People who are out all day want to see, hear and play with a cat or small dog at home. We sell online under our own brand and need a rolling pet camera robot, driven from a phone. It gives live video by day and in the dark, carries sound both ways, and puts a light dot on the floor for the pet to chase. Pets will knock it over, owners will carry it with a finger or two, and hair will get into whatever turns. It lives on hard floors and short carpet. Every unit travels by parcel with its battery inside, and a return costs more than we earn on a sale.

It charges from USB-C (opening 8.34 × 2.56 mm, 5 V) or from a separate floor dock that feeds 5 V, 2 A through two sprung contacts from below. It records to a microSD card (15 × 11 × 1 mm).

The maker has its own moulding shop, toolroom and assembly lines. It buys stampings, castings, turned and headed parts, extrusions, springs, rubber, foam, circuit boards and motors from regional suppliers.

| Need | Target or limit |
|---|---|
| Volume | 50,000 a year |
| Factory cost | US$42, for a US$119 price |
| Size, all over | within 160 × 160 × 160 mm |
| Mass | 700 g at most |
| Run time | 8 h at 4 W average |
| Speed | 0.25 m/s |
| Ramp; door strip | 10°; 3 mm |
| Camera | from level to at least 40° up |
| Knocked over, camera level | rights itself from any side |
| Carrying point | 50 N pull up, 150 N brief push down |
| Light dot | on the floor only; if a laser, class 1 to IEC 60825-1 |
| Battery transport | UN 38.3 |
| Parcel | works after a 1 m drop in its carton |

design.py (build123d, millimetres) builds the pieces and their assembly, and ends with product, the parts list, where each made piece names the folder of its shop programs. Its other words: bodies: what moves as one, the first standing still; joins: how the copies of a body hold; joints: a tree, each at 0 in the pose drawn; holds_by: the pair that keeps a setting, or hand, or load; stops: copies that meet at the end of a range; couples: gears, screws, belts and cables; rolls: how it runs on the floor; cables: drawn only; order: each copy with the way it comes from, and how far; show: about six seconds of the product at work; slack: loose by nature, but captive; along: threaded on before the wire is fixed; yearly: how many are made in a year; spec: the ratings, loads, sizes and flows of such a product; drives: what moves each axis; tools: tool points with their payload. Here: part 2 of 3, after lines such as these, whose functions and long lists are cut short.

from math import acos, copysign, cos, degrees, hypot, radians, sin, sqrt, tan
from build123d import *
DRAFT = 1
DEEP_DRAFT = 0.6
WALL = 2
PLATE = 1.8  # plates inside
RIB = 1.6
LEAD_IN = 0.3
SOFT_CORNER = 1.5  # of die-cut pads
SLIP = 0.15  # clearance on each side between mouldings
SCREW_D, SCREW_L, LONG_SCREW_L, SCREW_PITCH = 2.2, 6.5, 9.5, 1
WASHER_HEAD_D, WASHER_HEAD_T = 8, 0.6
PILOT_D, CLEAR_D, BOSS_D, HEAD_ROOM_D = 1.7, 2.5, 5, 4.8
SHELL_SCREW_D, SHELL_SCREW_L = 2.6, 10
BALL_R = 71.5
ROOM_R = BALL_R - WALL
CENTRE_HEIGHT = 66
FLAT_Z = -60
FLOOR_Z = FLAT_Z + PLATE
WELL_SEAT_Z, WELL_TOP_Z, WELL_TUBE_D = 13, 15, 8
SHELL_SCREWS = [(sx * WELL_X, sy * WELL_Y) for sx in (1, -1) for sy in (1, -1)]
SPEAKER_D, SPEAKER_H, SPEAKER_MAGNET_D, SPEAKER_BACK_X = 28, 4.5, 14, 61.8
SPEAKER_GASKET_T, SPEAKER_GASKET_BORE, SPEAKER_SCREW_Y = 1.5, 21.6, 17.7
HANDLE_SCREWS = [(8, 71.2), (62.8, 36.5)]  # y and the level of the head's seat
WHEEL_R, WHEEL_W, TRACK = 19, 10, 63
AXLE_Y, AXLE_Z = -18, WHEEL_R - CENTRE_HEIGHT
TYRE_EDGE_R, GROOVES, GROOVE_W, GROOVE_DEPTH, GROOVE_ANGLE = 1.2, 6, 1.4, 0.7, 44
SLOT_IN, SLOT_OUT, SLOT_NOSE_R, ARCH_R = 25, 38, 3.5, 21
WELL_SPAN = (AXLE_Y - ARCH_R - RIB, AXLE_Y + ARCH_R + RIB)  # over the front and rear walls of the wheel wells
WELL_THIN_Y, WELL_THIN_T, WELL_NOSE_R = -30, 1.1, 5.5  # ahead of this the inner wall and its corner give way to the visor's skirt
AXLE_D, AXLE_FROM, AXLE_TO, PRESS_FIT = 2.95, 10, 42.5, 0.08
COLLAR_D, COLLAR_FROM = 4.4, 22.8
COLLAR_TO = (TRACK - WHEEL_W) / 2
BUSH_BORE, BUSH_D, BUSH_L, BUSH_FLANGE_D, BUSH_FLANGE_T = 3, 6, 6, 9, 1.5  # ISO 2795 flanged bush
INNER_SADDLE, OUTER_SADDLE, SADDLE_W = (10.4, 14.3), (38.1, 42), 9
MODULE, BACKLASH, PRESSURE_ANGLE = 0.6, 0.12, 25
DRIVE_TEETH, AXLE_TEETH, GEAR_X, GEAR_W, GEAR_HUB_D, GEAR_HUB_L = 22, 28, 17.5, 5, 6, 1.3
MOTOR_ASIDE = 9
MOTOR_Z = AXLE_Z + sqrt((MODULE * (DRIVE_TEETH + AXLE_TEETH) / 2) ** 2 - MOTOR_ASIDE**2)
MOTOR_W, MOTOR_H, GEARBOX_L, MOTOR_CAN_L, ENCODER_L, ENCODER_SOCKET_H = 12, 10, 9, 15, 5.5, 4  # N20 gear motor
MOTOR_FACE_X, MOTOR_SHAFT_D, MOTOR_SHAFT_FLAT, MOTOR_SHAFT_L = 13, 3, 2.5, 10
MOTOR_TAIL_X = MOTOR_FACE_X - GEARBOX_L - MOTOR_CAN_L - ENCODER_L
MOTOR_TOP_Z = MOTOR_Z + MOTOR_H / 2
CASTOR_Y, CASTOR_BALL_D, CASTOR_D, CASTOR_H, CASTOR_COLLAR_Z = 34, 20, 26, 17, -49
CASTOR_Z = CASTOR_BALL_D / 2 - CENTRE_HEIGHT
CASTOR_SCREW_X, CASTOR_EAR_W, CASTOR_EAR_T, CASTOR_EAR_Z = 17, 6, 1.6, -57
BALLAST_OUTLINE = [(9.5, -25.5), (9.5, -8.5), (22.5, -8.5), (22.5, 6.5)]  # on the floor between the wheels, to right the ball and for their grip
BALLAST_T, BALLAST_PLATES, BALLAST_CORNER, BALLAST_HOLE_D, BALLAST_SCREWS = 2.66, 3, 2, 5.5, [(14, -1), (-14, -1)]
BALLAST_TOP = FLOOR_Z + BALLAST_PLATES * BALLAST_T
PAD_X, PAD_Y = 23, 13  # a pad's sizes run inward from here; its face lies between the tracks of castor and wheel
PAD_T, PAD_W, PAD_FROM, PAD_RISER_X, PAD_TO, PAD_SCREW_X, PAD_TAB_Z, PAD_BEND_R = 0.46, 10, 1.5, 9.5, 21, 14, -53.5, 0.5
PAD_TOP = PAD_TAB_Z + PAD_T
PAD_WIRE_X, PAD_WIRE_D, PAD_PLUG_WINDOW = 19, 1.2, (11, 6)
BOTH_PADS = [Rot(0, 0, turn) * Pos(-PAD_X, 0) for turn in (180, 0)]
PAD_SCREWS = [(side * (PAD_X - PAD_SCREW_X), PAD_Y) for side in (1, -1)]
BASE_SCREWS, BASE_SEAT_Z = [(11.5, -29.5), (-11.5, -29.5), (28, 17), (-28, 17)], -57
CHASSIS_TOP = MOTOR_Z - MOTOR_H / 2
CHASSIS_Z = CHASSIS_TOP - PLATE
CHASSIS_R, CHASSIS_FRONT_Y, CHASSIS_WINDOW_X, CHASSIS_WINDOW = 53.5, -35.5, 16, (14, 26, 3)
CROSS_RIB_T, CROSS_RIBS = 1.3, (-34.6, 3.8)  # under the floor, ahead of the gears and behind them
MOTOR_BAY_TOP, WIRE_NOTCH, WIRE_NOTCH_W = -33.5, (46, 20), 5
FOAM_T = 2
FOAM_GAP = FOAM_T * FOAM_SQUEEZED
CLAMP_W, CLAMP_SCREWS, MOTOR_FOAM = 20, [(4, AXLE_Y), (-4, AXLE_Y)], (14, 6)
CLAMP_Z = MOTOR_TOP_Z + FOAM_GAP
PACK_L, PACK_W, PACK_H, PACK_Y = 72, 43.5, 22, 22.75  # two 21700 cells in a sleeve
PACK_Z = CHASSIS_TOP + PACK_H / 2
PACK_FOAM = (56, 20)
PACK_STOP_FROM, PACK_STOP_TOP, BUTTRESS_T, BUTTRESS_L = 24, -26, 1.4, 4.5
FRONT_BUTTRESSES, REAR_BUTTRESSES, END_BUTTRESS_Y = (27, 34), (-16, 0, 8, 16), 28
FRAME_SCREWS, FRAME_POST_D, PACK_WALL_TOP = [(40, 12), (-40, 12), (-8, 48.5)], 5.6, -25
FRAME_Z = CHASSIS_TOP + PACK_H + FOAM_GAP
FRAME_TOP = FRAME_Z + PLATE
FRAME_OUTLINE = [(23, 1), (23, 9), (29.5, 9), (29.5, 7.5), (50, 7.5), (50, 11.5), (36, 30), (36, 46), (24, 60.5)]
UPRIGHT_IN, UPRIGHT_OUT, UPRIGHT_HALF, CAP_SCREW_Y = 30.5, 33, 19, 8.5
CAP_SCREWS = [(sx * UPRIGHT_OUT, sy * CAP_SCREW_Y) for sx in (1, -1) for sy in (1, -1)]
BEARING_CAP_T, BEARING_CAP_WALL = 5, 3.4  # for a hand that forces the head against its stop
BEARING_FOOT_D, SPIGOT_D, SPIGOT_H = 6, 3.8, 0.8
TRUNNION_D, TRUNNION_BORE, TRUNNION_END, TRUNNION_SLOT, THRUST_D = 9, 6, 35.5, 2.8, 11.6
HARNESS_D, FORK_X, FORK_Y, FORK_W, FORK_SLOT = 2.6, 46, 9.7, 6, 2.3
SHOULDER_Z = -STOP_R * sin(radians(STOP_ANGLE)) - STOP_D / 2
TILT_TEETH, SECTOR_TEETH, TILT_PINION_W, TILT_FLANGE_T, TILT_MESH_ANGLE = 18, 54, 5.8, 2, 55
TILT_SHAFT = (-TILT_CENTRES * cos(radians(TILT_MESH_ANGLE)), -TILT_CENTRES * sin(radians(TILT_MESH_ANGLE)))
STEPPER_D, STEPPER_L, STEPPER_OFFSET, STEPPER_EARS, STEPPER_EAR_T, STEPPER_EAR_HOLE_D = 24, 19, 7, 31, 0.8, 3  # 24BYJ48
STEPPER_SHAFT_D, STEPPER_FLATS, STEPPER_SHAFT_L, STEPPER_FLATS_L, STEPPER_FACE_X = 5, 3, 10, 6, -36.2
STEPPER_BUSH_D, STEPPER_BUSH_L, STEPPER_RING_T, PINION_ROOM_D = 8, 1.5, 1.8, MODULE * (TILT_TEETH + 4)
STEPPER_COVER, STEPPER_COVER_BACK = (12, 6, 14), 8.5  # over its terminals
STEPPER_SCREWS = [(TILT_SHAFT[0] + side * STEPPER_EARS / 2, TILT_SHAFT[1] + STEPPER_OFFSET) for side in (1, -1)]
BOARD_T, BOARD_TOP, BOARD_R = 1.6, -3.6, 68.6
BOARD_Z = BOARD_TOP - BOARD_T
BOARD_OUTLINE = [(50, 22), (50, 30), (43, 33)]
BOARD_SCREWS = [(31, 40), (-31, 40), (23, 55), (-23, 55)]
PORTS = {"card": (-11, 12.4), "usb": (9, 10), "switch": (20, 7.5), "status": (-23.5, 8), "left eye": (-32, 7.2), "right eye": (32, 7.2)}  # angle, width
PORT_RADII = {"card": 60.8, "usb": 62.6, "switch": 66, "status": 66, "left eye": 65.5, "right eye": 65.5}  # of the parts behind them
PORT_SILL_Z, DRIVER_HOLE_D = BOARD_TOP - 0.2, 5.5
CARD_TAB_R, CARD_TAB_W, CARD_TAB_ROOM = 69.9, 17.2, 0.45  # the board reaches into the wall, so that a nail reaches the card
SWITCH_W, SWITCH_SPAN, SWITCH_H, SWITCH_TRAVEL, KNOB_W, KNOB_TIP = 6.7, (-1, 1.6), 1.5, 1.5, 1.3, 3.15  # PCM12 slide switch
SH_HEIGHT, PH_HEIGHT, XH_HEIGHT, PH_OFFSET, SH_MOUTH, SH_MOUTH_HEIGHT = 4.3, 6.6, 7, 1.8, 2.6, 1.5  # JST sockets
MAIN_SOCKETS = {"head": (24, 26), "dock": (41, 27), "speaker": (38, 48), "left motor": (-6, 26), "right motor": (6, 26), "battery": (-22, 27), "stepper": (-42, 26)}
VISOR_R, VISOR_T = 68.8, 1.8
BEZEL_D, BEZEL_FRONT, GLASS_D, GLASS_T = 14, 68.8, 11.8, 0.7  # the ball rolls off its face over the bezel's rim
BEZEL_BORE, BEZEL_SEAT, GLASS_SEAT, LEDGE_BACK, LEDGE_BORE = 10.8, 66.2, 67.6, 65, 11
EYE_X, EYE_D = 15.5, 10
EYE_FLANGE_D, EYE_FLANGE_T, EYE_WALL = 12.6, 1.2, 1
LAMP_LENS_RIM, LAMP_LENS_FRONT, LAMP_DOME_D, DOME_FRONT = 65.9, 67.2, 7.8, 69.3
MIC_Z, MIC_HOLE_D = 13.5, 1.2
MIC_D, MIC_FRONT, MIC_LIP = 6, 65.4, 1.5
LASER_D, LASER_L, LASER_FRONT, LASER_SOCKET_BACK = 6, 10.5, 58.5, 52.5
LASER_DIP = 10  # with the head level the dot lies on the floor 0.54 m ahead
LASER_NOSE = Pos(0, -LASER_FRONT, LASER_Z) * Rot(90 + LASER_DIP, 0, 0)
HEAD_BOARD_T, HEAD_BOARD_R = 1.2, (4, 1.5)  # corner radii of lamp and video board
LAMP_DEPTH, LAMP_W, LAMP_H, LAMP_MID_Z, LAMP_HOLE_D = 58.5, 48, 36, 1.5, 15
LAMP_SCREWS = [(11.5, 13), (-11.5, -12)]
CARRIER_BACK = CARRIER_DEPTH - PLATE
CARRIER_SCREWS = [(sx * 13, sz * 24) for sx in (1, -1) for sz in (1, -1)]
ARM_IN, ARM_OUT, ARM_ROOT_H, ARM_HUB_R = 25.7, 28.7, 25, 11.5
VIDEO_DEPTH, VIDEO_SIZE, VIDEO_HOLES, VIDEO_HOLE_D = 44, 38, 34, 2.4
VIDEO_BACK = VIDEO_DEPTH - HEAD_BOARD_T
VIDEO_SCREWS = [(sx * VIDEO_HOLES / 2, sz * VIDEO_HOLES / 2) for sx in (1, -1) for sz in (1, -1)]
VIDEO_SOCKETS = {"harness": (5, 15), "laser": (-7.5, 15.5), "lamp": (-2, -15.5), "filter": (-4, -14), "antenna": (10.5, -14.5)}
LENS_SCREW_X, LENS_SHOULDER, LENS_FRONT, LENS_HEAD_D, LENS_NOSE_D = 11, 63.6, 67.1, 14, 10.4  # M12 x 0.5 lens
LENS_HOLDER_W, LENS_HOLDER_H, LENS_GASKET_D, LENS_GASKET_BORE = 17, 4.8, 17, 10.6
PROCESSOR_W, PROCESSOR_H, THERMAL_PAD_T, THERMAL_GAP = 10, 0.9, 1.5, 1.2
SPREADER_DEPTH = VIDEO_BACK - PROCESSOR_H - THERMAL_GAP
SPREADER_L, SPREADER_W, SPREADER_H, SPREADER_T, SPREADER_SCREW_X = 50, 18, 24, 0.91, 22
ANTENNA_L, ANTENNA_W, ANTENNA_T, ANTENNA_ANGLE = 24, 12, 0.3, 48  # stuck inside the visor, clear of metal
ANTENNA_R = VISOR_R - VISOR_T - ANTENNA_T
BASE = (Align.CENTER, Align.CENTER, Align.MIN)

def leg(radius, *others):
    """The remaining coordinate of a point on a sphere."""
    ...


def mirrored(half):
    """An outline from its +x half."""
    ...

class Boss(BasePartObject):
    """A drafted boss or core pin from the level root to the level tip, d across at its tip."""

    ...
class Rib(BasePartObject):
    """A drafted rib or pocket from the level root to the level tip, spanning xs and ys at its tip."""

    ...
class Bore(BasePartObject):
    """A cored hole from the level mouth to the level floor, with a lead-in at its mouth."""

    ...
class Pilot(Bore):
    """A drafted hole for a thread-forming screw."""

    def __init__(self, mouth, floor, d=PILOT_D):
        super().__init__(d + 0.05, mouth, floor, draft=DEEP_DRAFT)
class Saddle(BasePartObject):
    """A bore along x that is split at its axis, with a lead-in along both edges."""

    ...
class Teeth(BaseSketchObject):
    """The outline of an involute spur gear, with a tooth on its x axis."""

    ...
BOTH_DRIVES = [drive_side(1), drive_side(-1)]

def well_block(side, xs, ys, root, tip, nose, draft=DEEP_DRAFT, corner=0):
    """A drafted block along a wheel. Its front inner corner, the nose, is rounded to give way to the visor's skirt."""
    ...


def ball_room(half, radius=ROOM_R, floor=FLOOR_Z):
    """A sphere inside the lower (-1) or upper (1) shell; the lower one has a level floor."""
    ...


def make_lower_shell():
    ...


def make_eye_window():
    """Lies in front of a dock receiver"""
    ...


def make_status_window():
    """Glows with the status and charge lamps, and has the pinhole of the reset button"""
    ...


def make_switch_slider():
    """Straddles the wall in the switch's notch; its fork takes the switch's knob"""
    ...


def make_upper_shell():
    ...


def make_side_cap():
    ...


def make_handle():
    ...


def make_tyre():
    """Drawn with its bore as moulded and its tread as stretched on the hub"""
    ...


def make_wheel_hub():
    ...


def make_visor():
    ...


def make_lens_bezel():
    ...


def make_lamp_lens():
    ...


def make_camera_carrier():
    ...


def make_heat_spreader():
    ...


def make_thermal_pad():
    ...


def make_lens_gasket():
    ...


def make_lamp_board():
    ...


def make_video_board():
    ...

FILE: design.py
# ---------------------------------------------------------------- chassis and drives


def wheel_arch(side, wall=0):
    """The room over a wheel, or with a wall the arch round it."""
    inside, outside, top = SLOT_IN + 0.2 - wall, SLOT_OUT - 0.2 + wall, AXLE_Z + ARCH_R + RIB + 1
    with BuildPart() as arch:
        with Locations((side * TRACK / 2, AXLE_Y, AXLE_Z)):
            Cylinder(ARCH_R + wall, 2 * WHEEL_W, rotation=(0, 90, 0))
        if wall:
            Rib((side * inside, side * outside), (-BALL_R, BALL_R), CHASSIS_Z, top, DEEP_DRAFT, mode=Mode.INTERSECT)
        else:
            add(well_block(side, (inside, outside), (AXLE_Y - ARCH_R, AXLE_Y + ARCH_R), AXLE_Z, top, SLOT_NOSE_R), mode=Mode.INTERSECT)
    return arch.part


def chassis_room():
    """The sphere that trims the front corners of the wheel arches clear of the shell."""
    return ball_room(1, ROOM_R - 2 * SLIP)


def make_chassis():
    pack_end, pack_front, pack_back = PACK_L / 2 + 0.5, PACK_Y - PACK_W / 2 - 0.4, PACK_Y + PACK_W / 2 + 0.5
    with BuildPart() as chassis:
        with BuildSketch(Plane.XY.offset(CHASSIS_Z)):
            Circle(CHASSIS_R)
            with Locations((0, CHASSIS_FRONT_Y)):
                Rectangle(2 * CHASSIS_R, CHASSIS_R, align=(Align.CENTER, Align.MAX), mode=Mode.SUBTRACT)
            with Locations((CHASSIS_WINDOW_X, PACK_Y), (-CHASSIS_WINDOW_X, PACK_Y)):
                RectangleRounded(*CHASSIS_WINDOW, mode=Mode.SUBTRACT)
            SlotCenterPoint(Vector(WIRE_NOTCH) * 1.2, WIRE_NOTCH, WIRE_NOTCH_W, mode=Mode.SUBTRACT)  # the dock wires are laid in with their plug on
        extrude(amount=PLATE)
        # Motor bays, with a notch for the shaft and an opening for the gears
        bay_x, bay_y = (MOTOR_TAIL_X - 0.1, MOTOR_FACE_X + 0.1), (MOTOR_ASIDE - MOTOR_W / 2 - 0.1, MOTOR_ASIDE + MOTOR_W / 2 + 0.1)
        with Locations(*BOTH_DRIVES):
            Rib((bay_x[0] - RIB, bay_x[1] + RIB), (bay_y[0] - RIB, bay_y[1] + RIB), CHASSIS_TOP, MOTOR_BAY_TOP)
        with Locations(*CLAMP_SCREWS):
            Boss(BOSS_D, CHASSIS_TOP, CLAMP_Z)
        with Locations(*BOTH_DRIVES):
            Rib(bay_x, bay_y, MOTOR_BAY_TOP, CHASSIS_TOP, mode=Mode.SUBTRACT)
            Rib((MOTOR_FACE_X - 1, MOTOR_FACE_X + 3), (MOTOR_ASIDE - 2.4, MOTOR_ASIDE + 2.4), MOTOR_BAY_TOP, MOTOR_Z - 2.4, mode=Mode.SUBTRACT)
            Rib((GEAR_X - 1.5, SLOT_IN - 1), (-7.8, MOTOR_ASIDE + 6.5), MOTOR_BAY_TOP, CHASSIS_Z, mode=Mode.SUBTRACT)
        # Wheel arches, their skirts, and the upper saddles of the axle bushes
        for side in (1, -1):
            add(wheel_arch(side, RIB))
            add(well_block(side, (SLOT_IN - RIB, SLOT_OUT + RIB), WELL_SPAN, CHASSIS_Z, AXLE_Z, WELL_NOSE_R + RIB - WELL_THIN_T, DRAFT))
        with Locations(*BOTH_DRIVES):
            Rib(INNER_SADDLE, (-SADDLE_W / 2, SADDLE_W / 2), CHASSIS_Z, AXLE_Z)
            Rib(OUTER_SADDLE, (-SADDLE_W / 2, SADDLE_W / 2), CHASSIS_Z, AXLE_Z)
        # Cross ribs tie the arches together, and carry the wheels' load past the openings for the gears
        for y in CROSS_RIBS:
            Rib((-SLOT_IN, SLOT_IN), (y - CROSS_RIB_T / 2, y + CROSS_RIB_T / 2), CHASSIS_Z, AXLE_Z)
        add(chassis_room(), mode=Mode.INTERSECT)
        # The battery's front stops, buttressed on the arches
        for side in (1, -1):
            Rib((side * PACK_STOP_FROM, side * pack_end), (pack_front - RIB, pack_front), CHASSIS_TOP, PACK_STOP_TOP)
            for x in FRONT_BUTTRESSES:
                Rib((side * x - BUTTRESS_T / 2, side * x + BUTTRESS_T / 2), (AXLE_Y, pack_front - 0.5), CHASSIS_TOP, PACK_STOP_TOP)
        for side in (1, -1):
            add(wheel_arch(side), mode=Mode.SUBTRACT)
            Saddle(BUSH_D, (side * (INNER_SADDLE[0] - 1), side * (INNER_SADDLE[1] + 1)), AXLE_Y, AXLE_Z)
            Saddle(BUSH_D, (side * (OUTER_SADDLE[0] - 1), side * (OUTER_SADDLE[1] + 1)), AXLE_Y, AXLE_Z)
            Saddle(COLLAR_D + 0.8, (side * (SLOT_IN - RIB - 1), side * (SLOT_IN + 1)), AXLE_Y, AXLE_Z)
        # Battery bay and the hollow posts of the tilt frame
        for side in (1, -1):
            Rib((side * pack_end, side * (pack_end + RIB - 0.2)), (FRAME_SCREWS[0][1], 33), CHASSIS_TOP, PACK_WALL_TOP)
            Rib((side * (pack_end + 0.5), side * (pack_end + RIB + BUTTRESS_L)), (END_BUTTRESS_Y - BUTTRESS_T / 2, END_BUTTRESS_Y + BUTTRESS_T / 2), CHASSIS_TOP, PACK_STOP_TOP, DEEP_DRAFT)
        Rib((-22, 22), (pack_back, pack_back + RIB - 0.2), CHASSIS_TOP, PACK_WALL_TOP)
        for x in REAR_BUTTRESSES:
            Rib((x - BUTTRESS_T / 2, x + BUTTRESS_T / 2), (pack_back + 0.5, pack_back + RIB + BUTTRESS_L - 0.5), CHASSIS_TOP, PACK_STOP_TOP, DEEP_DRAFT)
        with Locations(*FRAME_SCREWS):
            Boss(FRAME_POST_D, CHASSIS_TOP, FRAME_Z)
            Pilot(FRAME_Z, FRAME_Z - SCREW_L)
            Boss(FRAME_POST_D - 2.6, CHASSIS_Z, FRAME_Z - SCREW_L - 1.2, mode=Mode.SUBTRACT)
        with Locations(*CLAMP_SCREWS):
            Pilot(CLAMP_Z, CHASSIS_TOP + 1)
        # Legs that the lower shell is screwed to
        with Locations(*BASE_SCREWS):
            Boss(BOSS_D, CHASSIS_Z, BASE_SEAT_Z + RIB)
            Pilot(BASE_SEAT_Z + RIB, BASE_SEAT_Z + LONG_SCREW_L + 0.8)
            Boss(BOSS_D - 2.8, CHASSIS_TOP, BASE_SEAT_Z + LONG_SCREW_L + 2, mode=Mode.SUBTRACT)
    return chassis.part


def make_motor_clamp():
    """Two ribs shut the motors in their bays against the gears' thrust; foam between the ribs presses out the play."""
    half = MOTOR_ASIDE + MOTOR_W / 2 + SLIP
    with BuildPart() as clamp:
        with BuildSketch():
            RectangleRounded(CLAMP_W, 2 * (half + RIB), 1)
        extrude(amount=PLATE)
        for side in (1, -1):
            Rib((1 - CLAMP_W / 2, CLAMP_W / 2 - 1), (side * (half + 0.1), side * (half + RIB - 0.2)), 0, -FOAM_GAP - 2, 2 * DRAFT)
            Rib((side * (CLAMP_W / 2 - 2.4), side * (CLAMP_W / 2 - 1.2)), (-half - 0.5, half + 0.5), 0, -FOAM_GAP)
        Rib((-0.6, 0.6), (-half, half), PLATE, PLATE + 2)
        with Locations(*[(x, y - AXLE_Y) for x, y in CLAMP_SCREWS]):
            Bore(CLEAR_D, PLATE, 0)
    return clamp.part


def make_motor_foam():
    with BuildPart() as foam:
        with BuildSketch():
            RectangleRounded(*MOTOR_FOAM, SOFT_CORNER)
        extrude(amount=FOAM_T)
    return foam.part


def make_drive_pinion():
    """The shaft's flat carries the torque, and the wall of the wheel arch keeps the pinion from walking off."""
    with BuildPart() as pinion:
        with BuildSketch():
            Teeth(DRIVE_TEETH)
        extrude(amount=GEAR_W)
        with BuildSketch(Plane.XY.offset(GEAR_W)):
            Circle(MODULE * DRIVE_TEETH / 2 - 2)
            Circle(GEAR_HUB_D / 2, mode=Mode.SUBTRACT)
        extrude(amount=-GEAR_W / 2, mode=Mode.SUBTRACT)
        Boss(GEAR_HUB_D, 0, -GEAR_HUB_L)
        with BuildSketch():
            add(motor_shaft_section(-PRESS_FIT))
        extrude(amount=GEAR_W, both=True, mode=Mode.SUBTRACT)
        Bore(MOTOR_SHAFT_D - PRESS_FIT, -GEAR_HUB_L, 0.4 - GEAR_HUB_L)
    return pinion.part


def make_axle_gear():
    with BuildPart() as gear:
        with BuildSketch():
            Teeth(AXLE_TEETH)
        extrude(amount=GEAR_W)
        with BuildSketch(Plane.XY.offset(GEAR_W)):
            Circle(MODULE * AXLE_TEETH / 2 - 2.2)
        extrude(amount=2 - GEAR_W, mode=Mode.SUBTRACT)
        Boss(GEAR_HUB_D, 2, COLLAR_FROM - GEAR_X)
        Boss(GEAR_HUB_D, 0, -GEAR_HUB_L)
        Bore(AXLE_D - PRESS_FIT, COLLAR_FROM - GEAR_X, -GEAR_HUB_L)
    return gear.part


def axle_profile():
    """Half the axle's section as (r, z), with z from its inner end."""
    r, collar, length = AXLE_D / 2, (COLLAR_FROM - AXLE_FROM, COLLAR_TO - AXLE_FROM), AXLE_TO - AXLE_FROM
    return [(0, 0), (r - LEAD_IN, 0), (r, LEAD_IN), (r, collar[0] - 0.2), (r + 0.2, collar[0]), (COLLAR_D / 2 - 0.2, collar[0]), (COLLAR_D / 2, collar[0] + 0.2),
            (COLLAR_D / 2, collar[1] - 0.2), (COLLAR_D / 2 - 0.2, collar[1]), (r + 0.2, collar[1]), (r, collar[1] + 0.2), (r, length - LEAD_IN), (r - LEAD_IN, length), (0, length)]


def make_axle():
    with BuildPart() as axle:
        with BuildSketch(Plane.XZ):
            Polygon(*axle_profile(), align=None)
        revolve(axis=Axis.Z)
    return axle.part


def make_ballast_plate():
    with BuildPart() as plate:
        with BuildSketch() as outline:
            Polygon(*mirrored(BALLAST_OUTLINE), align=None)
            fillet(outline.vertices(), BALLAST_CORNER)
            with Locations(*BALLAST_SCREWS):
                Circle(BALLAST_HOLE_D / 2, mode=Mode.SUBTRACT)
        extrude(amount=BALLAST_T)
    return plate.part


def make_charging_pad():
    rise, near, far = PAD_TAB_Z - FLAT_Z, PAD_RISER_X, PAD_RISER_X + PAD_T
    with BuildPart() as pad:
        with BuildSketch(Plane.XZ) as section:
            Polygon((PAD_FROM, 0), (far, 0), (far, rise), (PAD_TO, rise), (PAD_TO, rise + PAD_T), (near, rise + PAD_T), (near, PAD_T), (PAD_FROM, PAD_T), align=None)
            for corner, radius in (((near, PAD_T), PAD_BEND_R), ((far, rise), PAD_BEND_R), ((far, 0), PAD_BEND_R + PAD_T), ((near, rise + PAD_T), PAD_BEND_R + PAD_T)):
                fillet(section.vertices().sort_by_distance((*corner, 0))[0], radius)
        extrude(amount=PAD_W / 2, both=True)
        with Locations((PAD_SCREW_X, 0, rise)):
            Hole(CLEAR_D / 2)
        with Locations((PAD_WIRE_X, 0, rise)):
            Hole(PAD_WIRE_D / 2)
    return pad.part


def make_pad_backing():
    """Clamps the tabs of both charging pads, and backs their faces against the dock's springs or a finger."""
    face = FLAT_Z + PAD_T - PAD_TOP
    with BuildPart() as backing:
        with BuildSketch():
            RectangleRounded(2 * (PAD_X - PAD_FROM) + 1, PAD_W + 1, 2)
            RectangleRounded(*PAD_PLUG_WINDOW, 1, mode=Mode.SUBTRACT)
        extrude(amount=RIB)
        with Locations(*BOTH_PADS):
            Rib((PAD_FROM + 0.3, PAD_RISER_X - PAD_BEND_R), (0.3 - PAD_W / 2, PAD_W / 2 - 0.3), 0, face, corner=1)
            Rib((PAD_FROM + 0.3 + RIB, PAD_RISER_X - PAD_BEND_R - RIB), (0.3 + RIB - PAD_W / 2, PAD_W / 2 - 0.3 - RIB), RIB, face + RIB, corner=0.5, mode=Mode.SUBTRACT)
        with Locations(*[(x, 0) for x, _ in PAD_SCREWS]):
            Bore(CLEAR_D, RIB, 0)
    return backing.part


def make_battery_foam():
    with BuildPart() as foam:
        with BuildSketch():
            RectangleRounded(*PACK_FOAM, SOFT_CORNER)
        extrude(amount=FOAM_T)
    return foam.part


def pinion_notch():
    """The room for the tilt pinion in the right upright, open below and toward the head."""
    with BuildPart() as notch:
        with Locations((-UPRIGHT_OUT, *TILT_SHAFT)):
            Cylinder(PINION_ROOM_D / 2, 7, rotation=(0, 90, 0))
        split(bisect_by=Plane((STEPPER_FACE_X + 0.1 + STEPPER_RING_T, *TILT_SHAFT), z_dir=(1, 0, -tan(radians(DRAFT)))))
    return notch.part


def make_tilt_frame():
    with BuildPart() as frame:
        # Uprights: the left one has the two stop shoulders, the right one carries the stepper
        Rib((UPRIGHT_IN, UPRIGHT_OUT), (-UPRIGHT_HALF, UPRIGHT_HALF), FRAME_Z, 0)
        Rib((-UPRIGHT_IN, -UPRIGHT_OUT), (STEPPER_SCREWS[1][0] - 3.5, UPRIGHT_HALF), FRAME_Z, 0)
        for side in (1, -1):
            Rib((0, CHASSIS_R), (side * CAP_SCREW_Y, side * CHASSIS_R), 0, SHOULDER_Z, mode=Mode.SUBTRACT)
        with Locations(*CAP_SCREWS):
            Boss(BOSS_D, FRAME_Z, 0)
            Boss(SPIGOT_D, 0, SPIGOT_H, 5 * DRAFT)
            Pilot(SPIGOT_H, -6)
        # A hood over the pinion carries the ring that pilots the stepper's bush, and so sets the mesh
        with BuildPart(Plane.YZ):
            with Locations(TILT_SHAFT):
                Boss(PINION_ROOM_D + 2 * RIB, 1 - UPRIGHT_OUT, STEPPER_FACE_X + 0.1)
                split(bisect_by=Plane.XY.offset(FRAME_Z))
                Boss(STEPPER_BUSH_D + 2 * STEPPER_RING_T, 1 - UPRIGHT_OUT, STEPPER_FACE_X + 0.1)
            with Locations(*STEPPER_SCREWS):
                Boss(BOSS_D, 1 - UPRIGHT_OUT, STEPPER_FACE_X)
        with Locations(Pos(0, *TILT_SHAFT) * Rot(0, 90, 0)):
            Bore(STEPPER_BUSH_D + 0.1, STEPPER_FACE_X + 0.1, -UPRIGHT_OUT)
        for y, z in STEPPER_SCREWS:
            with Locations(Pos(0, y, z) * Rot(0, 90, 0)):
                Pilot(STEPPER_FACE_X, 1 - UPRIGHT_IN)
        add(pinion_notch(), mode=Mode.SUBTRACT)
        for side in (1, -1):
            Saddle(TRUNNION_D + 2 * SLIP, (side * ARM_OUT, side * (TRUNNION_END + 0.5)), 0, 0)
        # Plate, which is also the battery's cover
        with BuildSketch(Plane.XY.offset(FRAME_Z)) as plate:
            Polygon(*mirrored(FRAME_OUTLINE), align=None)
            fillet(plate.vertices().filter_by(lambda v: abs(v.X) > UPRIGHT_OUT or v.Y > UPRIGHT_HALF), 1)
        extrude(amount=PLATE)
        for y in (UPRIGHT_HALF - 3, BOARD_SCREWS[0][1]):
            Rib((-UPRIGHT_IN - 0.5, UPRIGHT_IN + 0.5) if y < UPRIGHT_HALF else (1.5 - BOARD_SCREWS[0][0], BOARD_SCREWS[0][0] - 1.5), (y - 0.6, y + 0.6), FRAME_TOP, FRAME_TOP + 3)
        for side in (1, -1):
            Rib((side * (UPRIGHT_IN + 0.3), side * (UPRIGHT_IN + 0.3 + RIB)), (UPRIGHT_HALF - 1, BOARD_SCREWS[0][1] - 1), FRAME_TOP, SHOULDER_Z - 0.5)
        # A fork grips the harness, so that its twist stays off the plug
        with Locations((FORK_X, FORK_Y)):
            Rib((-FORK_W / 2, FORK_W / 2), (-WALL / 2, WALL / 2), FRAME_TOP, HARNESS_D, DEEP_DRAFT)
            Rib((-FORK_SLOT / 2, FORK_SLOT / 2), (-WALL, WALL), HARNESS_D, -HARNESS_D / 2, DEEP_DRAFT, mode=Mode.SUBTRACT)
        with Locations(*BOARD_SCREWS):
            Boss(BOSS_D, FRAME_TOP, BOARD_Z)
            Pilot(BOARD_Z, FRAME_Z + 1.3)
        with Locations(*CAP_SCREWS[:3]):
            Boss(BOSS_D - 2.8, FRAME_Z, -7.2, DEEP_DRAFT, Mode.SUBTRACT)
        with Locations(*FRAME_SCREWS):
            Boss(FRAME_POST_D + 2.7, FRAME_Z, FRAME_Z - 1.2)
            Bore(FRAME_POST_D + 2 * SLIP, FRAME_Z - 1.2, FRAME_Z)
            Bore(CLEAR_D, FRAME_TOP, FRAME_Z)
    return frame.part


def make_bearing_cap():
    with BuildPart() as cap:
        Cylinder(TRUNNION_D / 2 + SLIP + BEARING_CAP_WALL, BOSS_D, rotation=(0, 90, 0))
        Rib((0.3 - BOSS_D / 2, BOSS_D / 2 - 0.3), (-CAP_SCREW_Y, CAP_SCREW_Y), 0, TRUNNION_D, mode=Mode.INTERSECT)
        with BuildSketch():
            SlotCenterToCenter(2 * CAP_SCREW_Y, BOSS_D, rotation=90)
        extrude(amount=BEARING_CAP_T, taper=DEEP_DRAFT)
        # Feet, located by the frame's spigots
        with Locations((0, CAP_SCREW_Y), (0, -CAP_SCREW_Y)):
            Boss(BEARING_FOOT_D - 0.1, 0, BEARING_CAP_T, DEEP_DRAFT)
            Bore(CLEAR_D, BEARING_CAP_T, 0, 0.2)
            Bore(SPIGOT_D + 0.15, 0, SPIGOT_H + 0.2, 0.2)
        Saddle(TRUNNION_D + 2 * SLIP, (-BOSS_D, BOSS_D), 0, 0)
    return cap.part


def make_tilt_pinion():
    """The shaft's flats carry the torque; the flange lies behind the sector, so that the pinion can't walk off."""
    with BuildPart() as pinion:
        with BuildSketch():
            Teeth(TILT_TEETH)
        extrude(amount=TILT_PINION_W)
        Cylinder(MODULE * (TILT_TEETH / 2 + 1) + 0.2, TILT_FLANGE_T, align=BASE)
        with BuildSketch():
            add(stepper_shaft_section(-PRESS_FIT))
        extrude(amount=TILT_PINION_W, mode=Mode.SUBTRACT)
        chamfer(pinion.faces().sort_by(Axis.Z)[0].inner_wires()[0].edges(), LEAD_IN)
    return pinion.part


def make_main_board():
    back = (BOARD_OUTLINE[-1][0], leg(BOARD_R, BOARD_OUTLINE[-1][0]))
    with BuildPart() as board:
        with BuildSketch() as outline:
            with BuildLine():
                Polyline(mirrored([*BOARD_OUTLINE, back][::-1]))
                ThreePointArc(back, (0, BOARD_R), (-back[0], back[1]))
            make_face()
            fillet(outline.vertices(), 1.5)
            with BuildSketch():
                Rectangle(CARD_TAB_W, BALL_R, align=(Align.CENTER, Align.MIN), rotation=PORTS["card"][0])
                Circle(CARD_TAB_R, mode=Mode.INTERSECT)
                Circle(BOARD_R - 2, mode=Mode.SUBTRACT)
            fillet(outline.vertices().filter_by(lambda v: hypot(v.X, v.Y) > BOARD_R - 0.1 and abs(v.X) < BOARD_SCREWS[0][0]), 0.5)
            with Locations(*BOARD_SCREWS):
                Circle(CLEAR_D / 2, mode=Mode.SUBTRACT)
            with Locations(FRAME_SCREWS[-1]):
                Circle(DRIVER_HOLE_D / 2, mode=Mode.SUBTRACT)  # the tilt frame comes off the battery with the board on it
        extrude(amount=BOARD_T)
    return board.part


def make_speaker_gasket():
    with BuildPart() as ring:
        with BuildSketch():
            Circle(SPEAKER_D / 2)
            Circle(SPEAKER_GASKET_BORE / 2, mode=Mode.SUBTRACT)
        extrude(amount=SPEAKER_GASKET_T)
    return ring.part

def make_speaker_clamp():
    with BuildPart() as clamp:
        with BuildSketch():
            SlotCenterToCenter(2 * SPEAKER_SCREW_Y, BOSS_D + 1.5)
            Circle(SPEAKER_MAGNET_D / 2 + WALL)
        extrude(amount=-RIB)
        Boss(SPEAKER_MAGNET_D + 3, 0, 1.2)
        Bore(SPEAKER_MAGNET_D + 2 * SLIP, 1.2, 0)
        with Locations((SPEAKER_SCREW_Y, 0), (-SPEAKER_SCREW_Y, 0)):
            Bore(CLEAR_D, -RIB, 0)
    return clamp.part


# ---------------------------------------------------------------- bought parts


def motor_shaft_section(over=0):
    """The N20 motor's D shaft."""
    with BuildSketch() as section:
        Circle((MOTOR_SHAFT_D + over) / 2)
        with Locations((0, MOTOR_SHAFT_FLAT - (MOTOR_SHAFT_D - over) / 2)):
            Rectangle(MOTOR_SHAFT_D, MOTOR_SHAFT_D, align=(Align.CENTER, Align.MIN), mode=Mode.SUBTRACT)
    return section.sketch


def stepper_shaft_section(over=0):
    """The 24BYJ48 stepper's shaft with two flats."""
    with BuildSketch() as section:
        Circle((STEPPER_SHAFT_D + over) / 2)
        Rectangle(2 * STEPPER_SHAFT_D, STEPPER_FLATS + over, mode=Mode.INTERSECT)
    return section.sketch


def make_drive_motor():
    with BuildPart() as motor:
        # Gearbox, can, encoder cover with its socket
        with BuildSketch():
            RectangleRounded(MOTOR_W, MOTOR_H, 0.6)
        extrude(amount=-GEARBOX_L)
        with BuildSketch(Plane.XY.offset(-GEARBOX_L)):
            Circle(MOTOR_W / 2)
            Rectangle(MOTOR_W, MOTOR_H, mode=Mode.INTERSECT)
        extrude(amount=-MOTOR_CAN_L)
        with BuildSketch(Plane.XY.offset(-GEARBOX_L - MOTOR_CAN_L)):
            RectangleRounded(MOTOR_W, MOTOR_H, 1.5)
        extrude(amount=-ENCODER_L)
        with Locations((0, MOTOR_H / 2, -GEARBOX_L - MOTOR_CAN_L - ENCODER_L / 2)):
            Box(3, ENCODER_SOCKET_H, ENCODER_L, align=(Align.CENTER, Align.MIN, Align.CENTER))
        Cylinder(2, 0.7, align=BASE)
        Cylinder(MOTOR_SHAFT_D / 2 + 0.03, 12, mode=Mode.SUBTRACT)
    return motor.part


def make_drive_shaft():
    with BuildPart() as shaft:
        with Locations((0, 0, -6)):
            Cylinder(MOTOR_SHAFT_D / 2, 8, align=BASE)
        with BuildSketch():
            add(motor_shaft_section())
        extrude(amount=MOTOR_SHAFT_L)
    return shaft.part


def make_tilt_motor():
    with BuildPart() as motor:
        with Locations((0, STEPPER_OFFSET, -STEPPER_L)):
            Cylinder(STEPPER_D / 2, STEPPER_L, align=BASE)
        chamfer(motor.edges().group_by(Axis.Z)[0], 0.6)
        with BuildSketch():
            with Locations((0, STEPPER_OFFSET)):
                SlotCenterToCenter(STEPPER_EARS, 6)
                with GridLocations(STEPPER_EARS, 0, 2, 1):
                    Circle(STEPPER_EAR_HOLE_D / 2, mode=Mode.SUBTRACT)
        extrude(amount=-STEPPER_EAR_T)
        # Terminal cover and shaft bush
        with Locations((0, STEPPER_OFFSET + STEPPER_D / 2, -STEPPER_COVER_BACK)):
            Box(*STEPPER_COVER)
        Cylinder(STEPPER_BUSH_D / 2, STEPPER_BUSH_L, align=BASE)
        Cylinder(STEPPER_SHAFT_D / 2 + 0.03, 12, mode=Mode.SUBTRACT)
    return motor.part


def make_tilt_shaft():
    with BuildPart() as shaft:
        with Locations((0, 0, -6)):
            Cylinder(STEPPER_SHAFT_D / 2, 6 + STEPPER_SHAFT_L - STEPPER_FLATS_L, align=BASE)
        with BuildSketch():
            add(stepper_shaft_section())
        extrude(amount=STEPPER_SHAFT_L)
    return shaft.part


def make_axle_bush():
    with BuildPart() as bush:
        Cylinder(BUSH_FLANGE_D / 2, BUSH_FLANGE_T, align=BASE)
        Cylinder(BUSH_D / 2, BUSH_L, align=BASE)
        chamfer(bush.edges().group_by(Axis.Z)[-1], LEAD_IN)
        Bore(BUSH_BORE, 0, BUSH_L, 0.2)
    return bush.part


def make_castor():
    """The castor's cup, about the centre of its ball; the small balls that this runs on are left out"""
    with BuildPart() as cup:
        with Locations((0, 0, FLAT_Z - CASTOR_Z)):
            Cylinder(CASTOR_D / 2, CASTOR_H, align=BASE)
        chamfer(cup.edges().filter_by(GeomType.CIRCLE), 2.5)
        with BuildSketch(Plane.XY.offset(CASTOR_EAR_Z - CASTOR_Z)):
            SlotCenterToCenter(2 * CASTOR_SCREW_X, CASTOR_EAR_W)
            with GridLocations(2 * CASTOR_SCREW_X, 0, 2, 1):
                Circle(CLEAR_D / 2, mode=Mode.SUBTRACT)
        extrude(amount=CASTOR_EAR_T)
        Sphere(CASTOR_BALL_D / 2 + 0.05, mode=Mode.SUBTRACT)
    return cup.part


def make_castor_ball():
    with BuildPart() as ball:
        Sphere(CASTOR_BALL_D / 2)
    return ball.part


def make_power_switch():
    with BuildPart() as switch:
        with Locations((0, SWITCH_SPAN[0])):
            Box(SWITCH_W, SWITCH_SPAN[1] - SWITCH_SPAN[0], SWITCH_H, align=(Align.CENTER, Align.MIN, Align.MIN))
        with Locations((0, 0, SWITCH_H / 2)):
            Box(KNOB_W + SWITCH_TRAVEL, KNOB_TIP, SWITCH_H - 0.45, align=(Align.CENTER, Align.MIN, Align.CENTER), mode=Mode.SUBTRACT)
    return switch.part


def make_switch_knob():
    with BuildPart() as knob:
        with Locations((0, 0, SWITCH_H / 2)):
            Box(KNOB_W, KNOB_TIP, SWITCH_H - 0.5, align=(Align.CENTER, Align.MIN, Align.CENTER))
    return knob.part


def make_battery():
    with BuildPart() as pack:
        with BuildSketch(Plane.YZ):
            SlotOverall(PACK_W, PACK_H)
        extrude(amount=PACK_L / 2, both=True)
        fillet(pack.faces().filter_by(Plane.YZ).edges(), 1)
    return pack.part


def make_speaker():
    with BuildPart() as speaker:
        Cylinder(SPEAKER_MAGNET_D / 2, SPEAKER_H, align=BASE)
        with Locations((0, 0, SPEAKER_H / 2)):
            Cylinder(SPEAKER_D / 2, SPEAKER_H / 2, align=BASE)
        with Locations((0, 0, SPEAKER_H - 1)):
            Cone(SPEAKER_MAGNET_D / 2 - 1, SPEAKER_GASKET_BORE / 2, 1, align=BASE, mode=Mode.SUBTRACT)
    return speaker.part


def make_lens():
    shoulder, front = LENS_SHOULDER - VIDEO_DEPTH, LENS_FRONT - VIDEO_DEPTH
    with BuildPart() as lens:
        # Holder with the filter switch, its ears, and the room over the image sensor
        with BuildSketch():
            RectangleRounded(LENS_HOLDER_W, LENS_HOLDER_W, 1.5)
            SlotCenterToCenter(2 * LENS_SCREW_X, 4.5)
        extrude(amount=LENS_HOLDER_H)
        Cylinder(7.5, 11, align=BASE)
        Cylinder(6, shoulder, align=BASE)
        with Locations((0, 0, shoulder - 4.5)):
            Cylinder(LENS_HEAD_D / 2, 4.5, align=BASE)
        Cylinder(LENS_NOSE_D / 2, front, align=BASE)
        Box(13, 13, 3, align=BASE, mode=Mode.SUBTRACT)
        with Locations((LENS_SCREW_X, 0), (-LENS_SCREW_X, 0)):
            Cylinder(1, LENS_HOLDER_H, align=BASE, mode=Mode.SUBTRACT)
        # Stepped front rings round the first element
        for radius, depth in ((4.4, 0.4), (3.2, 0.9)):
            with Locations((0, 0, front - depth)):
                Cone(radius - 0.4, radius, depth, align=BASE, mode=Mode.SUBTRACT)
        with Locations((0, 0, front - 3.7)):
            Sphere(3.5)
    return lens.part


def make_lens_window():
    with BuildPart() as glass:
        Cylinder(GLASS_D / 2, GLASS_T, align=BASE)
    return glass.part


def make_sensor_dome():
    radius, front = EYE_D / 2 - 0.1, DOME_FRONT - LAMP_DEPTH
    with BuildPart() as dome:
        with BuildSketch(Plane.XZ):
            with BuildLine():
                Polyline((radius - 0.6, front - radius), (radius - 0.6, 0), (EYE_FLANGE_D / 2, 0), (EYE_FLANGE_D / 2, EYE_FLANGE_T), (radius, EYE_FLANGE_T), (radius, front - radius))
                CenterArc((0, front - radius), radius, 0, 90)
                CenterArc((0, front - radius), radius - 0.6, 0, 90)
                Line((0, front), (0, front - 0.6))
            make_face()
        revolve(axis=Axis.Z)
    return dome.part


def make_microphone():
    length = MIC_FRONT - LAMP_DEPTH + MIC_LIP / 5  # the boot's lip is squeezed by a fifth
    with BuildPart() as microphone:
        Cylinder(MIC_D / 2, length, align=BASE)
        chamfer(microphone.edges().group_by(Axis.Z)[-1], LEAD_IN)
        Bore(2, length, length - MIC_LIP)
    return microphone.part


def make_laser():
    with BuildPart() as laser:
        Cylinder(LASER_D / 2, LASER_L, align=BASE)
        Bore(3, LASER_L, LASER_L - 1)
    return laser.part


def make_video_processor():
    with BuildPart() as chip:
        Box(PROCESSOR_W, PROCESSOR_W, PROCESSOR_H, align=BASE)
    return chip.part


def make_antenna():
    with BuildPart() as antenna:
        with BuildSketch():
            RectangleRounded(ANTENNA_L, ANTENNA_W, 1)
        extrude(amount=VISOR_R)
        Sphere(ANTENNA_R + ANTENNA_T, rotation=(0, 90, 0), mode=Mode.INTERSECT)
        Sphere(ANTENNA_R, rotation=(0, 90, 0), mode=Mode.SUBTRACT)
    return antenna.part


def make_screw(d, length, point=True):
    """Pan head screw with a cross recess: thread-forming, or with a plain metric end."""
    head_r, head_h = (0.95 * d, 0.83 * d) if point else (d, 0.8 * d)
    tip = [(0.1 * d, -length), (d / 2, 0.8 * d - length)] if point else [(0.38 * d, -length), (d / 2, 0.12 * d - length)]
    with BuildPart() as screw:
        with BuildSketch(Plane.XZ) as section:
            Polygon((0, -length), *tip, (d / 2, 0), (head_r, 0), (head_r, head_h), (0, head_h), align=None)
            fillet(section.vertices().sort_by_distance((head_r, head_h, 0))[0], 0.4 * d)
        revolve(axis=Axis.Z)
        with BuildSketch(Plane.XY.offset(head_h)):
            Rectangle(d, 0.22 * d)
            Rectangle(0.22 * d, d)
        extrude(amount=-head_h / 2, mode=Mode.SUBTRACT)
    return screw.part


def make_ballast_screw():
    """Thread-forming screw with a washer head, which spans the hole round its boss."""
    with BuildPart() as screw:
        add(make_screw(SCREW_D, SCREW_L))
        Cylinder(WASHER_HEAD_D / 2, WASHER_HEAD_T, align=BASE)
    return screw.part


# ---------------------------------------------------------------- assembly

CENTRE = Pos(0, 0, CENTRE_HEIGHT)
LASER_TAIL = LASER_NOSE * Pos(0, 0, -LASER_L)
DRIVE_MESH_ANGLE = degrees(acos(MOTOR_ASIDE / hypot(MOTOR_ASIDE, MOTOR_Z - AXLE_Z)))


def at(x, y, z):
    """A point in the robot, from the ball's centre."""
    return [x, y, z + CENTRE_HEIGHT]


def upright(x, y, z):
    return CENTRE * Pos(x, y, z)


def hanging(x, y, z):
    return upright(x, y, z) * Rot(180, 0, 0)


def forward(x, z, depth):
    return upright(x, -depth, z) * Rot(90, 0, 0)


def backward(x, z, depth):
    return upright(x, -depth, z) * Rot(-90, 0, 0)


def sideways(x, y, z, way=1, turn=0):
    return CENTRE * Plane((x, y, z), x_dir=(0, cos(radians(turn)), sin(radians(turn))), z_dir=(way, 0, 0)).location


def in_port(port, aside, radius, z):
    return CENTRE * Rot(0, 0, PORTS[port][0]) * Pos(aside, radius, z)


def in_notch(port):
    return hanging(0, 0, 0) * Rot(0, 0, 180 - PORTS[port][0])


def in_drives(x, aside=0, z=AXLE_Z, way=1, turn=0):
    """The same place in the left and in the right wheel drive."""
    return [CENTRE * drive * CENTRE.inverse() * sideways(x, aside, z, way, turn) for drive in BOTH_DRIVES]


SCREW_PLACES = {
    "castor": [hanging(side * CASTOR_SCREW_X, CASTOR_Y, CASTOR_EAR_Z) for side in (1, -1)],
    "pads": [upright(x, y, PAD_TOP + RIB) for x, y in PAD_SCREWS],
    "motor clamp": [upright(x, y, CLAMP_Z + PLATE) for x, y in CLAMP_SCREWS],
    "frame": [upright(x, y, FRAME_TOP) for x, y in FRAME_SCREWS],
    "stepper": [sideways(STEPPER_FACE_X - STEPPER_EAR_T, y, z, -1) for y, z in STEPPER_SCREWS],
    "main board": [upright(x, y, BOARD_TOP) for x, y in BOARD_SCREWS],
    "speaker": [sideways(SPEAKER_BACK_X - RIB, side * SPEAKER_SCREW_Y, 0, -1) for side in (1, -1)],
    "handle": [hanging(0, y, seat) for y, seat in HANDLE_SCREWS],
    "lamp board": [backward(x, z, LAMP_DEPTH - HEAD_BOARD_T) for x, z in LAMP_SCREWS],
    "carrier": [backward(x, z, CARRIER_BACK) for x, z in CARRIER_SCREWS],
    "video board": [backward(x, z, VIDEO_BACK) for x, z in VIDEO_SCREWS],
    "spreader": [backward(side * SPREADER_SCREW_X, 0, SPREADER_DEPTH - SPREADER_T) for side in (1, -1)],
}
LONG_SCREW_PLACES = {
    "base": [hanging(x, y, BASE_SEAT_Z) for x, y in BASE_SCREWS],
    "bearing caps": [upright(x, y, BEARING_CAP_T) for x, y in CAP_SCREWS],
}


def screws(*groups):
    """The names of the screws in these groups."""
    owners = {name: [group for group, places in table.items() for _ in places] for name, table in (("Screw", SCREW_PLACES), ("Long screw", LONG_SCREW_PLACES))}
    return [f"{name}-{k}" for name in owners for k, owner in enumerate(owners[name], 1) if owner in groups]


def copies(name, *numbers):
    return [f"{name}-{k}" for k in numbers]


if __name__ == "__main__":
    side_cap, tyre, wheel_hub, axle, axle_gear, axle_bush = make_side_cap(), make_tyre(), make_wheel_hub(), make_axle(), make_axle_gear(), make_axle_bush()
    drive_motor, drive_shaft, drive_pinion = make_drive_motor(), make_drive_shaft(), make_drive_pinion()
    ballast_plate, charging_pad, bearing_cap = make_ballast_plate(), make_charging_pad(), make_bearing_cap()
    motor_foam, eye_window = make_motor_foam(), make_eye_window()
    screw, long_screw, ballast_screw = make_screw(SCREW_D, SCREW_L), make_screw(SCREW_D, LONG_SCREW_L), make_ballast_screw()
    shell_screw, lens_screw = make_screw(SHELL_SCREW_D, SHELL_SCREW_L), make_screw(2, 6, point=False)
    wheels = [sideways(side * TRACK / 2, AXLE_Y, AXLE_Z, side, GROOVE_ANGLE) for side in (1, -1)]
    gear_turn, pinion_turn = DRIVE_MESH_ANGLE - 72 / AXLE_TEETH, DRIVE_MESH_ANGLE + (180 + 72) / DRIVE_TEETH
    tilt_turn = TILT_MESH_ANGLE + 180 / TILT_TEETH
    assembly = Compound(children=[
        CENTRE * make_lower_shell(),  # Lower shell-1
        CENTRE * make_upper_shell(),  # Upper shell-1
        CENTRE * make_handle(),  # Handle-1
        *[CENTRE * Rot(0, 0, turn) * side_cap for turn in (0, 180)],  # Side cap
        *[in_notch(eye) * eye_window for eye in ("left eye", "right eye")],  # Eye window
        in_notch("status") * make_status_window(),  # Status window-1
        in_port("switch", SWITCH_TRAVEL / 2, 0, BOARD_TOP + 0.1) * make_switch_slider(),  # Switch slider-1
        sideways(SPEAKER_BACK_X + SPEAKER_H, 0, 0) * make_speaker_gasket(),  # Speaker gasket-1
        sideways(SPEAKER_BACK_X, 0, 0) * make_speaker(),  # Speaker-1
        sideways(SPEAKER_BACK_X, 0, 0) * make_speaker_clamp(),  # Speaker clamp-1
        *[place * tyre for place in wheels],  # Tyre
        *[place * wheel_hub for place in wheels],  # Wheel hub
        *[place * axle for place in in_drives(AXLE_FROM)],  # Axle
        *[place * axle_gear for place in in_drives(GEAR_X, turn=gear_turn)],  # Axle gear
        *[place * axle_bush for place in in_drives(AXLE_FROM + BUSH_L, way=-1) + in_drives(SLOT_OUT - BUSH_FLANGE_T - 0.1)],  # Axle bush
        *[place * drive_motor for place in in_drives(MOTOR_FACE_X, MOTOR_ASIDE, MOTOR_Z)],  # Drive motor
        *[place * drive_shaft for place in in_drives(MOTOR_FACE_X, MOTOR_ASIDE, MOTOR_Z, turn=pinion_turn)],  # Drive shaft
        *[place * drive_pinion for place in in_drives(GEAR_X, MOTOR_ASIDE, MOTOR_Z, turn=pinion_turn)],  # Drive pinion
        upright(0, CASTOR_Y, CASTOR_Z) * make_castor(),  # Castor-1
        upright(0, CASTOR_Y, CASTOR_Z) * make_castor_ball(),  # Castor ball-1
        *[upright(0, 0, FLOOR_Z + k * BALLAST_T) * ballast_plate for k in range(BALLAST_PLATES)],  # Ballast plate
        *[upright(0, PAD_Y, FLAT_Z) * place * charging_pad for place in BOTH_PADS],  # Charging pad
        upright(0, PAD_Y, PAD_TOP) * make_pad_backing(),  # Pad backing-1
        CENTRE * make_chassis(),  # Chassis-1
        upright(0, AXLE_Y, CLAMP_Z) * make_motor_clamp(),  # Motor clamp-1
        *[hanging(0, AXLE_Y + side * MOTOR_ASIDE, CLAMP_Z) * motor_foam for side in (1, -1)],  # Motor foam
        upright(0, PACK_Y, PACK_Z) * make_battery(),  # Battery-1
        upright(0, PACK_Y, CHASSIS_TOP + PACK_H) * make_battery_foam(),  # Battery foam-1
        CENTRE * make_tilt_frame(),  # Tilt frame-1
        *[upright(side * UPRIGHT_OUT, 0, 0) * bearing_cap for side in (1, -1)],  # Bearing cap
        sideways(STEPPER_FACE_X, *TILT_SHAFT) * make_tilt_motor(),  # Tilt motor-1
        sideways(STEPPER_FACE_X, *TILT_SHAFT, turn=tilt_turn) * make_tilt_shaft(),  # Tilt shaft-1
        sideways(STEPPER_FACE_X + STEPPER_SHAFT_L - STEPPER_FLATS_L + 0.3, *TILT_SHAFT, turn=tilt_turn) * make_tilt_pinion(),  # Tilt pinion-1
        upright(0, 0, BOARD_Z) * make_main_board(),  # Main board-1
        in_port("switch", 0, PORT_RADII["switch"], BOARD_TOP) * make_power_switch(),  # Power switch-1
        in_port("switch", SWITCH_TRAVEL / 2, PORT_RADII["switch"], BOARD_TOP) * make_switch_knob(),  # Switch knob-1
        CENTRE * make_visor(),  # Visor-1
        forward(0, 0, BEZEL_SEAT) * make_lens_bezel(),  # Lens bezel-1
        forward(0, 0, GLASS_SEAT) * make_lens_window(),  # Lens window-1
        forward(0, 0, LEDGE_BACK - FOAM_T) * make_lens_gasket(),  # Lens gasket-1
        forward(-EYE_X, 0, LAMP_DEPTH) * make_lamp_lens(),  # Lamp lens-1
        forward(EYE_X, 0, LAMP_DEPTH) * make_sensor_dome(),  # Sensor dome-1
        forward(0, MIC_Z, LAMP_DEPTH) * make_microphone(),  # Microphone-1
        CENTRE * LASER_TAIL * make_laser(),  # Laser-1
        forward(0, 0, LAMP_DEPTH - HEAD_BOARD_T) * make_lamp_board(),  # Lamp board-1
        CENTRE * make_camera_carrier(),  # Camera carrier-1
        forward(0, 0, VIDEO_BACK) * make_video_board(),  # Video board-1
        forward(0, 0, VIDEO_DEPTH) * make_lens(),  # Lens-1
        backward(0, 0, VIDEO_BACK) * make_video_processor(),  # Video processor-1
        forward(0, 0, SPREADER_DEPTH) * make_thermal_pad(),  # Thermal pad-1
        backward(0, 0, SPREADER_DEPTH) * make_heat_spreader(),  # Heat spreader-1
        CENTRE * Rot(90 - ANTENNA_ANGLE, 0, 0) * make_antenna(),  # Antenna-1
        *[place * screw for places in SCREW_PLACES.values() for place in places],  # Screw
        *[place * long_screw for places in LONG_SCREW_PLACES.values() for place in places],  # Long screw
        *[upright(x, y, BALLAST_TOP) * ballast_screw for x, y in BALLAST_SCREWS],  # Ballast screw
        *[hanging(x, y, WELL_SEAT_Z) * shell_screw for x, y in SHELL_SCREWS],  # Shell screw
        *[backward(side * LENS_SCREW_X, 0, VIDEO_BACK) * lens_screw for side in (1, -1)],  # Lens screw
    ])

UP, DOWN, FRONT, BACK, LEFT, RIGHT = [0, 0, 1], [0, 0, -1], [0, -1, 0], [0, 1, 0], [1, 0, 0], [-1, 0, 0]
LASER_BACK = [0, cos(radians(LASER_DIP)), sin(radians(LASER_DIP))]
SWITCH_OFF = [-cos(radians(PORTS["switch"][0])), -sin(radians(PORTS["switch"][0])), 0]
WHITE, BLACK = "white plastic", "black plastic"


def made(folder, material, finish):
    return {"folder": folder, "material": material, "finish": finish}


def bought(name, material, finish, grams):
    return {"bought": name, "material": material, "finish": finish, "grams": grams}


def put(names, way, travel):
    return {"put": names, "from": way, "travel": travel}


def wheel_set(k, out):
    inward = [-v for v in out]
    return [{"group": f"wheel {k}", "steps": [{"put": [f"Wheel hub-{k}"]}, put([f"Tyre-{k}"], out, 15)]},
            {"group": f"wheel set {k}", "steps": [{"put": [f"Axle-{k}"]}, put([f"Axle gear-{k}"], inward, 20), put([f"@wheel {k}"], out, 25),
                                                  put([f"Axle bush-{k}"], inward, 12), put([f"Axle bush-{k + 2}"], out, 12)]},
            {"group": f"motor {k}", "steps": [{"put": [f"Drive motor-{k}", f"Drive shaft-{k}"]}, put([f"Drive pinion-{k}"], out, 12)]}]


def way(body, *points):
    """Points of a lead that a body holds, each as x, y, z from the ball's centre and a direction."""
    return [[body, at(x, y, z), direction] for x, y, z, direction in points]


def lead(d, colours, *ways, across=LEFT):
    """One core of each colour, side by side along these ways."""
    cores = []
    for k, colour in enumerate(colours):
        shift = Vector(across) * (d + 0.1) * (k - (len(colours) - 1) / 2)
        through = [[body, list(Vector(point) + shift), direction] for stretch in ways for body, point, direction in stretch]
        cores.append({"d": d, "finish": f"{colour} rubber", "through": through})
    return cores


def into_main(socket, aside=0):
    """The end of a lead in a socket of the main board; battery and dock have the larger ones."""
    x, y = MAIN_SOCKETS[socket]
    ahead, height = {"battery": (0, XH_HEIGHT), "dock": (PH_OFFSET, PH_HEIGHT)}.get(socket, (0, SH_HEIGHT))
    return x + aside, y - ahead, BOARD_TOP + height, DOWN


def on_video(socket, dx, dz, depth, direction):
    x, z = VIDEO_SOCKETS[socket]
    return x + dx, -depth, z + dz, direction


DRIVE_MOTOR = "N20 gear motor 3.7 V 1.5 W 75:1 with Hall encoder"
STEPPER = "24BYJ48 geared stepper motor 5 V 1 W 64:1"
CASTOR = "ball castor with a 20 mm acetal ball on bearing balls"
SWITCH = "slide switch PCM12, 6 V 0.3 A"
ENCODER_X, ENCODER_TOP = MOTOR_TAIL_X + ENCODER_L / 2, MOTOR_TOP_Z + ENCODER_SOCKET_H
ANTENNA_FEED = Vector(ANTENNA_L / 2 - 2, -leg(ANTENNA_R - 0.45, ANTENNA_L / 2 - 2), 0).rotate(Axis.X, -ANTENNA_ANGLE)
PAIR, MOTOR_CORES = ["red", "black"], ["white", "black", "green", "yellow", "blue", "red"]
STEPPER_CORES, LAMP_CORES = ["red", "orange", "yellow", "white", "blue"], ["black", *["grey"] * 4, "black", "red"]
STEPPER_TERMINALS = (STEPPER_FACE_X - STEPPER_COVER_BACK, TILT_SHAFT[0], TILT_SHAFT[1] + STEPPER_OFFSET + (STEPPER_D + STEPPER_COVER[1]) / 2)
